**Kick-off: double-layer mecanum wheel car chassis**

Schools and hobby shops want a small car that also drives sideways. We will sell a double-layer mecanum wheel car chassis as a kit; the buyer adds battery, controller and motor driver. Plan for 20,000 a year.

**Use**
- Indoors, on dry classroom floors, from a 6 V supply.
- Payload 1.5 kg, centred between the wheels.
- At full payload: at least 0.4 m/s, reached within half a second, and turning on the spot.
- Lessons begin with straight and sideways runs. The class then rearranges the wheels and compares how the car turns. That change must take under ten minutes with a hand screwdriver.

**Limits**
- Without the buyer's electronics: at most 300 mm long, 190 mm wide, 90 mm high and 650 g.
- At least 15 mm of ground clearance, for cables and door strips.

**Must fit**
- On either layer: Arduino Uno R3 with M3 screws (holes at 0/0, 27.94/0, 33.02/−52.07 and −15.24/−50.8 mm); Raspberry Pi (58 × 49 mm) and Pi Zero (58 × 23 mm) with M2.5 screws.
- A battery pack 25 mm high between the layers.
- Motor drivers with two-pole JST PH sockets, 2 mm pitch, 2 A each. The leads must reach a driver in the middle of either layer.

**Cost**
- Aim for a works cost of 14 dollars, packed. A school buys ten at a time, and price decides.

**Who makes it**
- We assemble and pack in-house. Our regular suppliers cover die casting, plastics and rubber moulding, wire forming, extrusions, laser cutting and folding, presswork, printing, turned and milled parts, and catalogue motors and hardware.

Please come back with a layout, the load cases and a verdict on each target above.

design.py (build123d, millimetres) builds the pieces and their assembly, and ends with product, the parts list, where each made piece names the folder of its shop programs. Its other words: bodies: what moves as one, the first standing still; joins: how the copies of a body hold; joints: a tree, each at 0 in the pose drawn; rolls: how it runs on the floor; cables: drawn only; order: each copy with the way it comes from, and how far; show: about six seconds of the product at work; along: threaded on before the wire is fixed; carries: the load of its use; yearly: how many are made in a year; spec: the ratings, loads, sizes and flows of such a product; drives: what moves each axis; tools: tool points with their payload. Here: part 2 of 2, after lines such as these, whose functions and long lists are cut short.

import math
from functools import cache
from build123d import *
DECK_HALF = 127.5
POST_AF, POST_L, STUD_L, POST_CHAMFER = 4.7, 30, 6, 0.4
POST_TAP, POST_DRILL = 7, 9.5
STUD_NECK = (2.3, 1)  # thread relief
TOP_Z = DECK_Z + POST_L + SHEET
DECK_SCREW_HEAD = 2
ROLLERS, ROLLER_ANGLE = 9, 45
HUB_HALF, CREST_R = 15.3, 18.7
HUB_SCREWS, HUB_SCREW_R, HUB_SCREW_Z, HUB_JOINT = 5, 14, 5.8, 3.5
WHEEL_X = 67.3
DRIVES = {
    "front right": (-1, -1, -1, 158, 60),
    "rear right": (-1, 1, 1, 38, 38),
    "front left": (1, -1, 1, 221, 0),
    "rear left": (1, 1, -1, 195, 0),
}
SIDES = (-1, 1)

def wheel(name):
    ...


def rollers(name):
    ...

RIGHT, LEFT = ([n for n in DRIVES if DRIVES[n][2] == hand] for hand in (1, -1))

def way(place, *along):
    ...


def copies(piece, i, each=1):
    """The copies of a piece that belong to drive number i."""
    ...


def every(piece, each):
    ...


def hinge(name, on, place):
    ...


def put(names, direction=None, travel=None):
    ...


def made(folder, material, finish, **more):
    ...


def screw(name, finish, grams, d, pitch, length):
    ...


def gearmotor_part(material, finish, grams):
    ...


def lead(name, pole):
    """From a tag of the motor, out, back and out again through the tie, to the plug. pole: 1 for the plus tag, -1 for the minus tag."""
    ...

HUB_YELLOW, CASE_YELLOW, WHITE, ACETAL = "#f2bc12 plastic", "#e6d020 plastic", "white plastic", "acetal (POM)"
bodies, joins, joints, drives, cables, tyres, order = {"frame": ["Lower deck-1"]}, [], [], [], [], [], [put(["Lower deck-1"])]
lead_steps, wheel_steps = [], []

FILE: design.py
for i, name in enumerate(DRIVES):
    side, end, hand = DRIVES[name][:3]
    one = lambda piece: f"{piece}-{i + 1}"
    outer, inner = (f"{half} hub {'right' if hand > 0 else 'left'}-{(RIGHT if hand > 0 else LEFT).index(name) + 1}" for half in ("Outer", "Inner"))
    pins, cores, treads = (copies(f"Roller {piece}", i, ROLLERS) for piece in ("pin", "core", "tread"))
    out, inward, down = [side, 0, 0], [-side, 0, 0], [0, 0, -1]
    gearmotor = [*map(one, ("Outer case", "Inner case", "Output gear", "Motor strap", "Motor can", "Motor end cap", "Motor plus brush", "Motor minus brush")), *copies("Case screw", i, 2)]

    bodies[name] = [one("Output gear"), one("Coupling"), outer, inner, *copies("Hub screw", i, HUB_SCREWS), *pins, one("Cap"), one("Centre screw")]
    joints.append(hinge(name, "frame", wheel(name)))
    # The seller's figures at the output shaft, at 6 V. The speed is without load, and falls to 860 at the running torque, which is an estimate.
    drives.append({"joint": name, "by": [one("Outer case"), one("Output gear")], "rated": 0.03, "peak": 0.08, "speed": 1375})
    for k, place in enumerate(rollers(name)):
        bodies[f"{name} roller {k + 1}"] = [cores[k], treads[k]]
        joints.append(hinge(f"{name} roller {k + 1}", name, place))
        joins.append([treads[k], cores[k], "overmould"])
    tyres.append([name, *treads])
    joins += [[one("Coupling"), one("Output gear"), "press"], [one("Coupling"), inner, "press"], [one("Cap"), outer, "press"],
              [one("Tie mount"), "Lower deck-1", "glue"], [one("Cable tie"), one("Tie mount"), "tie"]]
    cables += [lead(name, pole) for pole in SIDES]

    order += [put(gearmotor, inward, 14), put(copies("Motor screw", i, 2), out, 32), put(copies("Motor nut", i, 2), inward, 12)]
    lead_steps += [put([one("Tie mount")], down, 30), put([one("Motor plug")], down, 30), {"put": [one("Cable tie")], "in_place": "tied"}]
    wheel_steps += [{"group": f"{name} roller {k + 1}", "steps": [put([cores[k]]), put([treads[k]], way(place), 28), put([pins[k]], way(place), 32)]} for k, place in enumerate(rollers(name))]
    # Each pin is pushed between the ribs of its seat in the outer half, and stands there while the inner half goes on.
    wheel_steps += [
        {"group": f"{name} wheel", "steps": [
            put([outer]), *[put([f"@{name} roller {k + 1}"], way(place, 0, 0, -1), 35) for k, place in enumerate(rollers(name))],
            put([inner], inward, 30),
            put(copies("Hub screw", i, HUB_SCREWS), inward, 20)]},
        put([one("Coupling")], out, 12), put([f"@{name} wheel"], out, 25), put([one("Cap")], out, 14), put([one("Centre screw")], out, 35)]
order += lead_steps + wheel_steps
order += [put(every("Standoff", 6), [0, 0, 1], 10), put(every("Standoff nut", 6), [0, 0, -1], 10),
          put(["Upper deck-1"], [0, 0, 1], 20), put(every("Deck screw", 6), [0, 0, 1], 10)]


product = {
    "name": "Double-deck mecanum wheel chassis",
    "yearly": 20000,
    "pieces": {
        "Lower deck": made("lower_deck", "aluminium 5052-H32", "aluminium"),
        "Upper deck": made("upper_deck", "aluminium 5052-H32", "aluminium"),
        "Standoff": made("standoff", "brass C360", "brass", threads=[
            {"male": True, "d": 3, "pitch": 0.5, "from": [0, 0, -STUD_NECK[1]], "to": [0, 0, -STUD_L]},
            {"male": False, "d": 3, "pitch": 0.5, "from": [0, 0, POST_L], "to": [0, 0, POST_L - POST_TAP]}]),
        "Coupling": made("coupling", ACETAL, "#9a9ea3 plastic"),
        "Outer hub right": made("outer_hub_right", "ABS", HUB_YELLOW),
        "Outer hub left": made("outer_hub_left", "ABS", HUB_YELLOW),
        "Inner hub right": made("inner_hub_right", "ABS", HUB_YELLOW),
        "Inner hub left": made("inner_hub_left", "ABS", HUB_YELLOW),
        "Roller pin": made("roller_pin", "stainless steel 304", "stainless steel"),
        "Roller core": made("roller_core", "PP", "#d8b9a0 plastic"),
        "Roller tread": made("roller_tread", "TPE", "black rubber"),
        "Cap": made("cap", "ABS", "black plastic"),
        "Standoff nut": {"bought": "ISO4032 M3"},
        "Motor nut": {"bought": "ISO4032 M3"},
        "Motor screw": {"bought": "ISO7045 M3x30"},
        "Deck screw": screw("washer-head screw M3x6, cross recess", "nickel", 0.7, 3, 0.5, 6),
        "Hub screw": {"bought": "TAPPING 2.2x9.5"},
        "Centre screw": {"bought": "TAPPING 2.2x25", "finish": "blackened steel"},
        # The gearmotor weighs 29 g; its gears count with the case, the magnets and the rotor with the can
        "Outer case": gearmotor_part("ABS", CASE_YELLOW, 5),
        "Inner case": gearmotor_part("ABS", CASE_YELLOW, 5),
        "Case screw": gearmotor_part("steel", "zinc steel", 0.2),
        "Output gear": gearmotor_part(ACETAL, WHITE, 1.3),
        "Motor strap": gearmotor_part("TPU", "#c9cdd2 plastic", 0.5),
        "Motor can": gearmotor_part("steel", "zinc steel", 15.8),
        "Motor end cap": gearmotor_part("PA6", "black plastic", 1),
        "Motor plus brush": gearmotor_part("phosphor bronze", "copper", 0.01),
        "Motor minus brush": gearmotor_part("phosphor bronze", "copper", 0.01),
        "Motor plug": {"bought": "plug JST PH, 2 poles, 2 A, on leads 200 long", "material": "PA6", "finish": WHITE, "grams": 0.2},
        "Tie mount": {"bought": "self-adhesive cable tie mount 12.5 x 12.5", "material": "PA6", "finish": WHITE, "grams": 0.3},
        "Cable tie": {"bought": "cable tie 2.5 x 100", "material": "PA6", "finish": "black plastic", "grams": 0.1},
    },
    "bodies": bodies,
    "joins": joins,
    "joints": joints,
    "drives": drives,
    "rolls": {"along": [0, -1, 0], "wheels": tyres},
    "tools": [{"on": "Upper deck-1", "at": [0, 0, TOP_Z], "payload_kg": 1.5}],
    "carries": [{"on": ["Upper deck-1"], "newtons": 15}],
    # One rail: 6 V, 5.2 A with all four motors stalled, from the buyer's battery, fuse, switch and four H-bridges; the kit has none of these.
    # Each motor (0.17 A free, 1.3 A stalled) has a red and a black lead, 26 AWG, from its tags to its own keyed plug. No brakes, encoders or sensors.
    # The tie takes a pull off the tags. With the folds drawn out, 155 of each lead is free beyond it: the plug passes the lead slot or the
    # window beside it in both decks, and reaches its socket on a driver in the middle of either deck.
    "cables": cables,
    "order": order,
    "show": [
        {"move": {"roll": 190}, "seconds": 1.5},
        {"move": {"roll": -190}, "seconds": 2},
        {"move": {"roll": 0}, "seconds": 1.5},
        {"move": {f"{name} roller {k + 1}": 360 for name in DRIVES for k in range(ROLLERS)}, "seconds": 1},
    ],
    "spec": {"size": [2 * (WHEEL_X + HUB_HALF), 2 * DECK_HALF, TOP_Z + DECK_SCREW_HEAD], "grams": 530, "volts": 6},
}
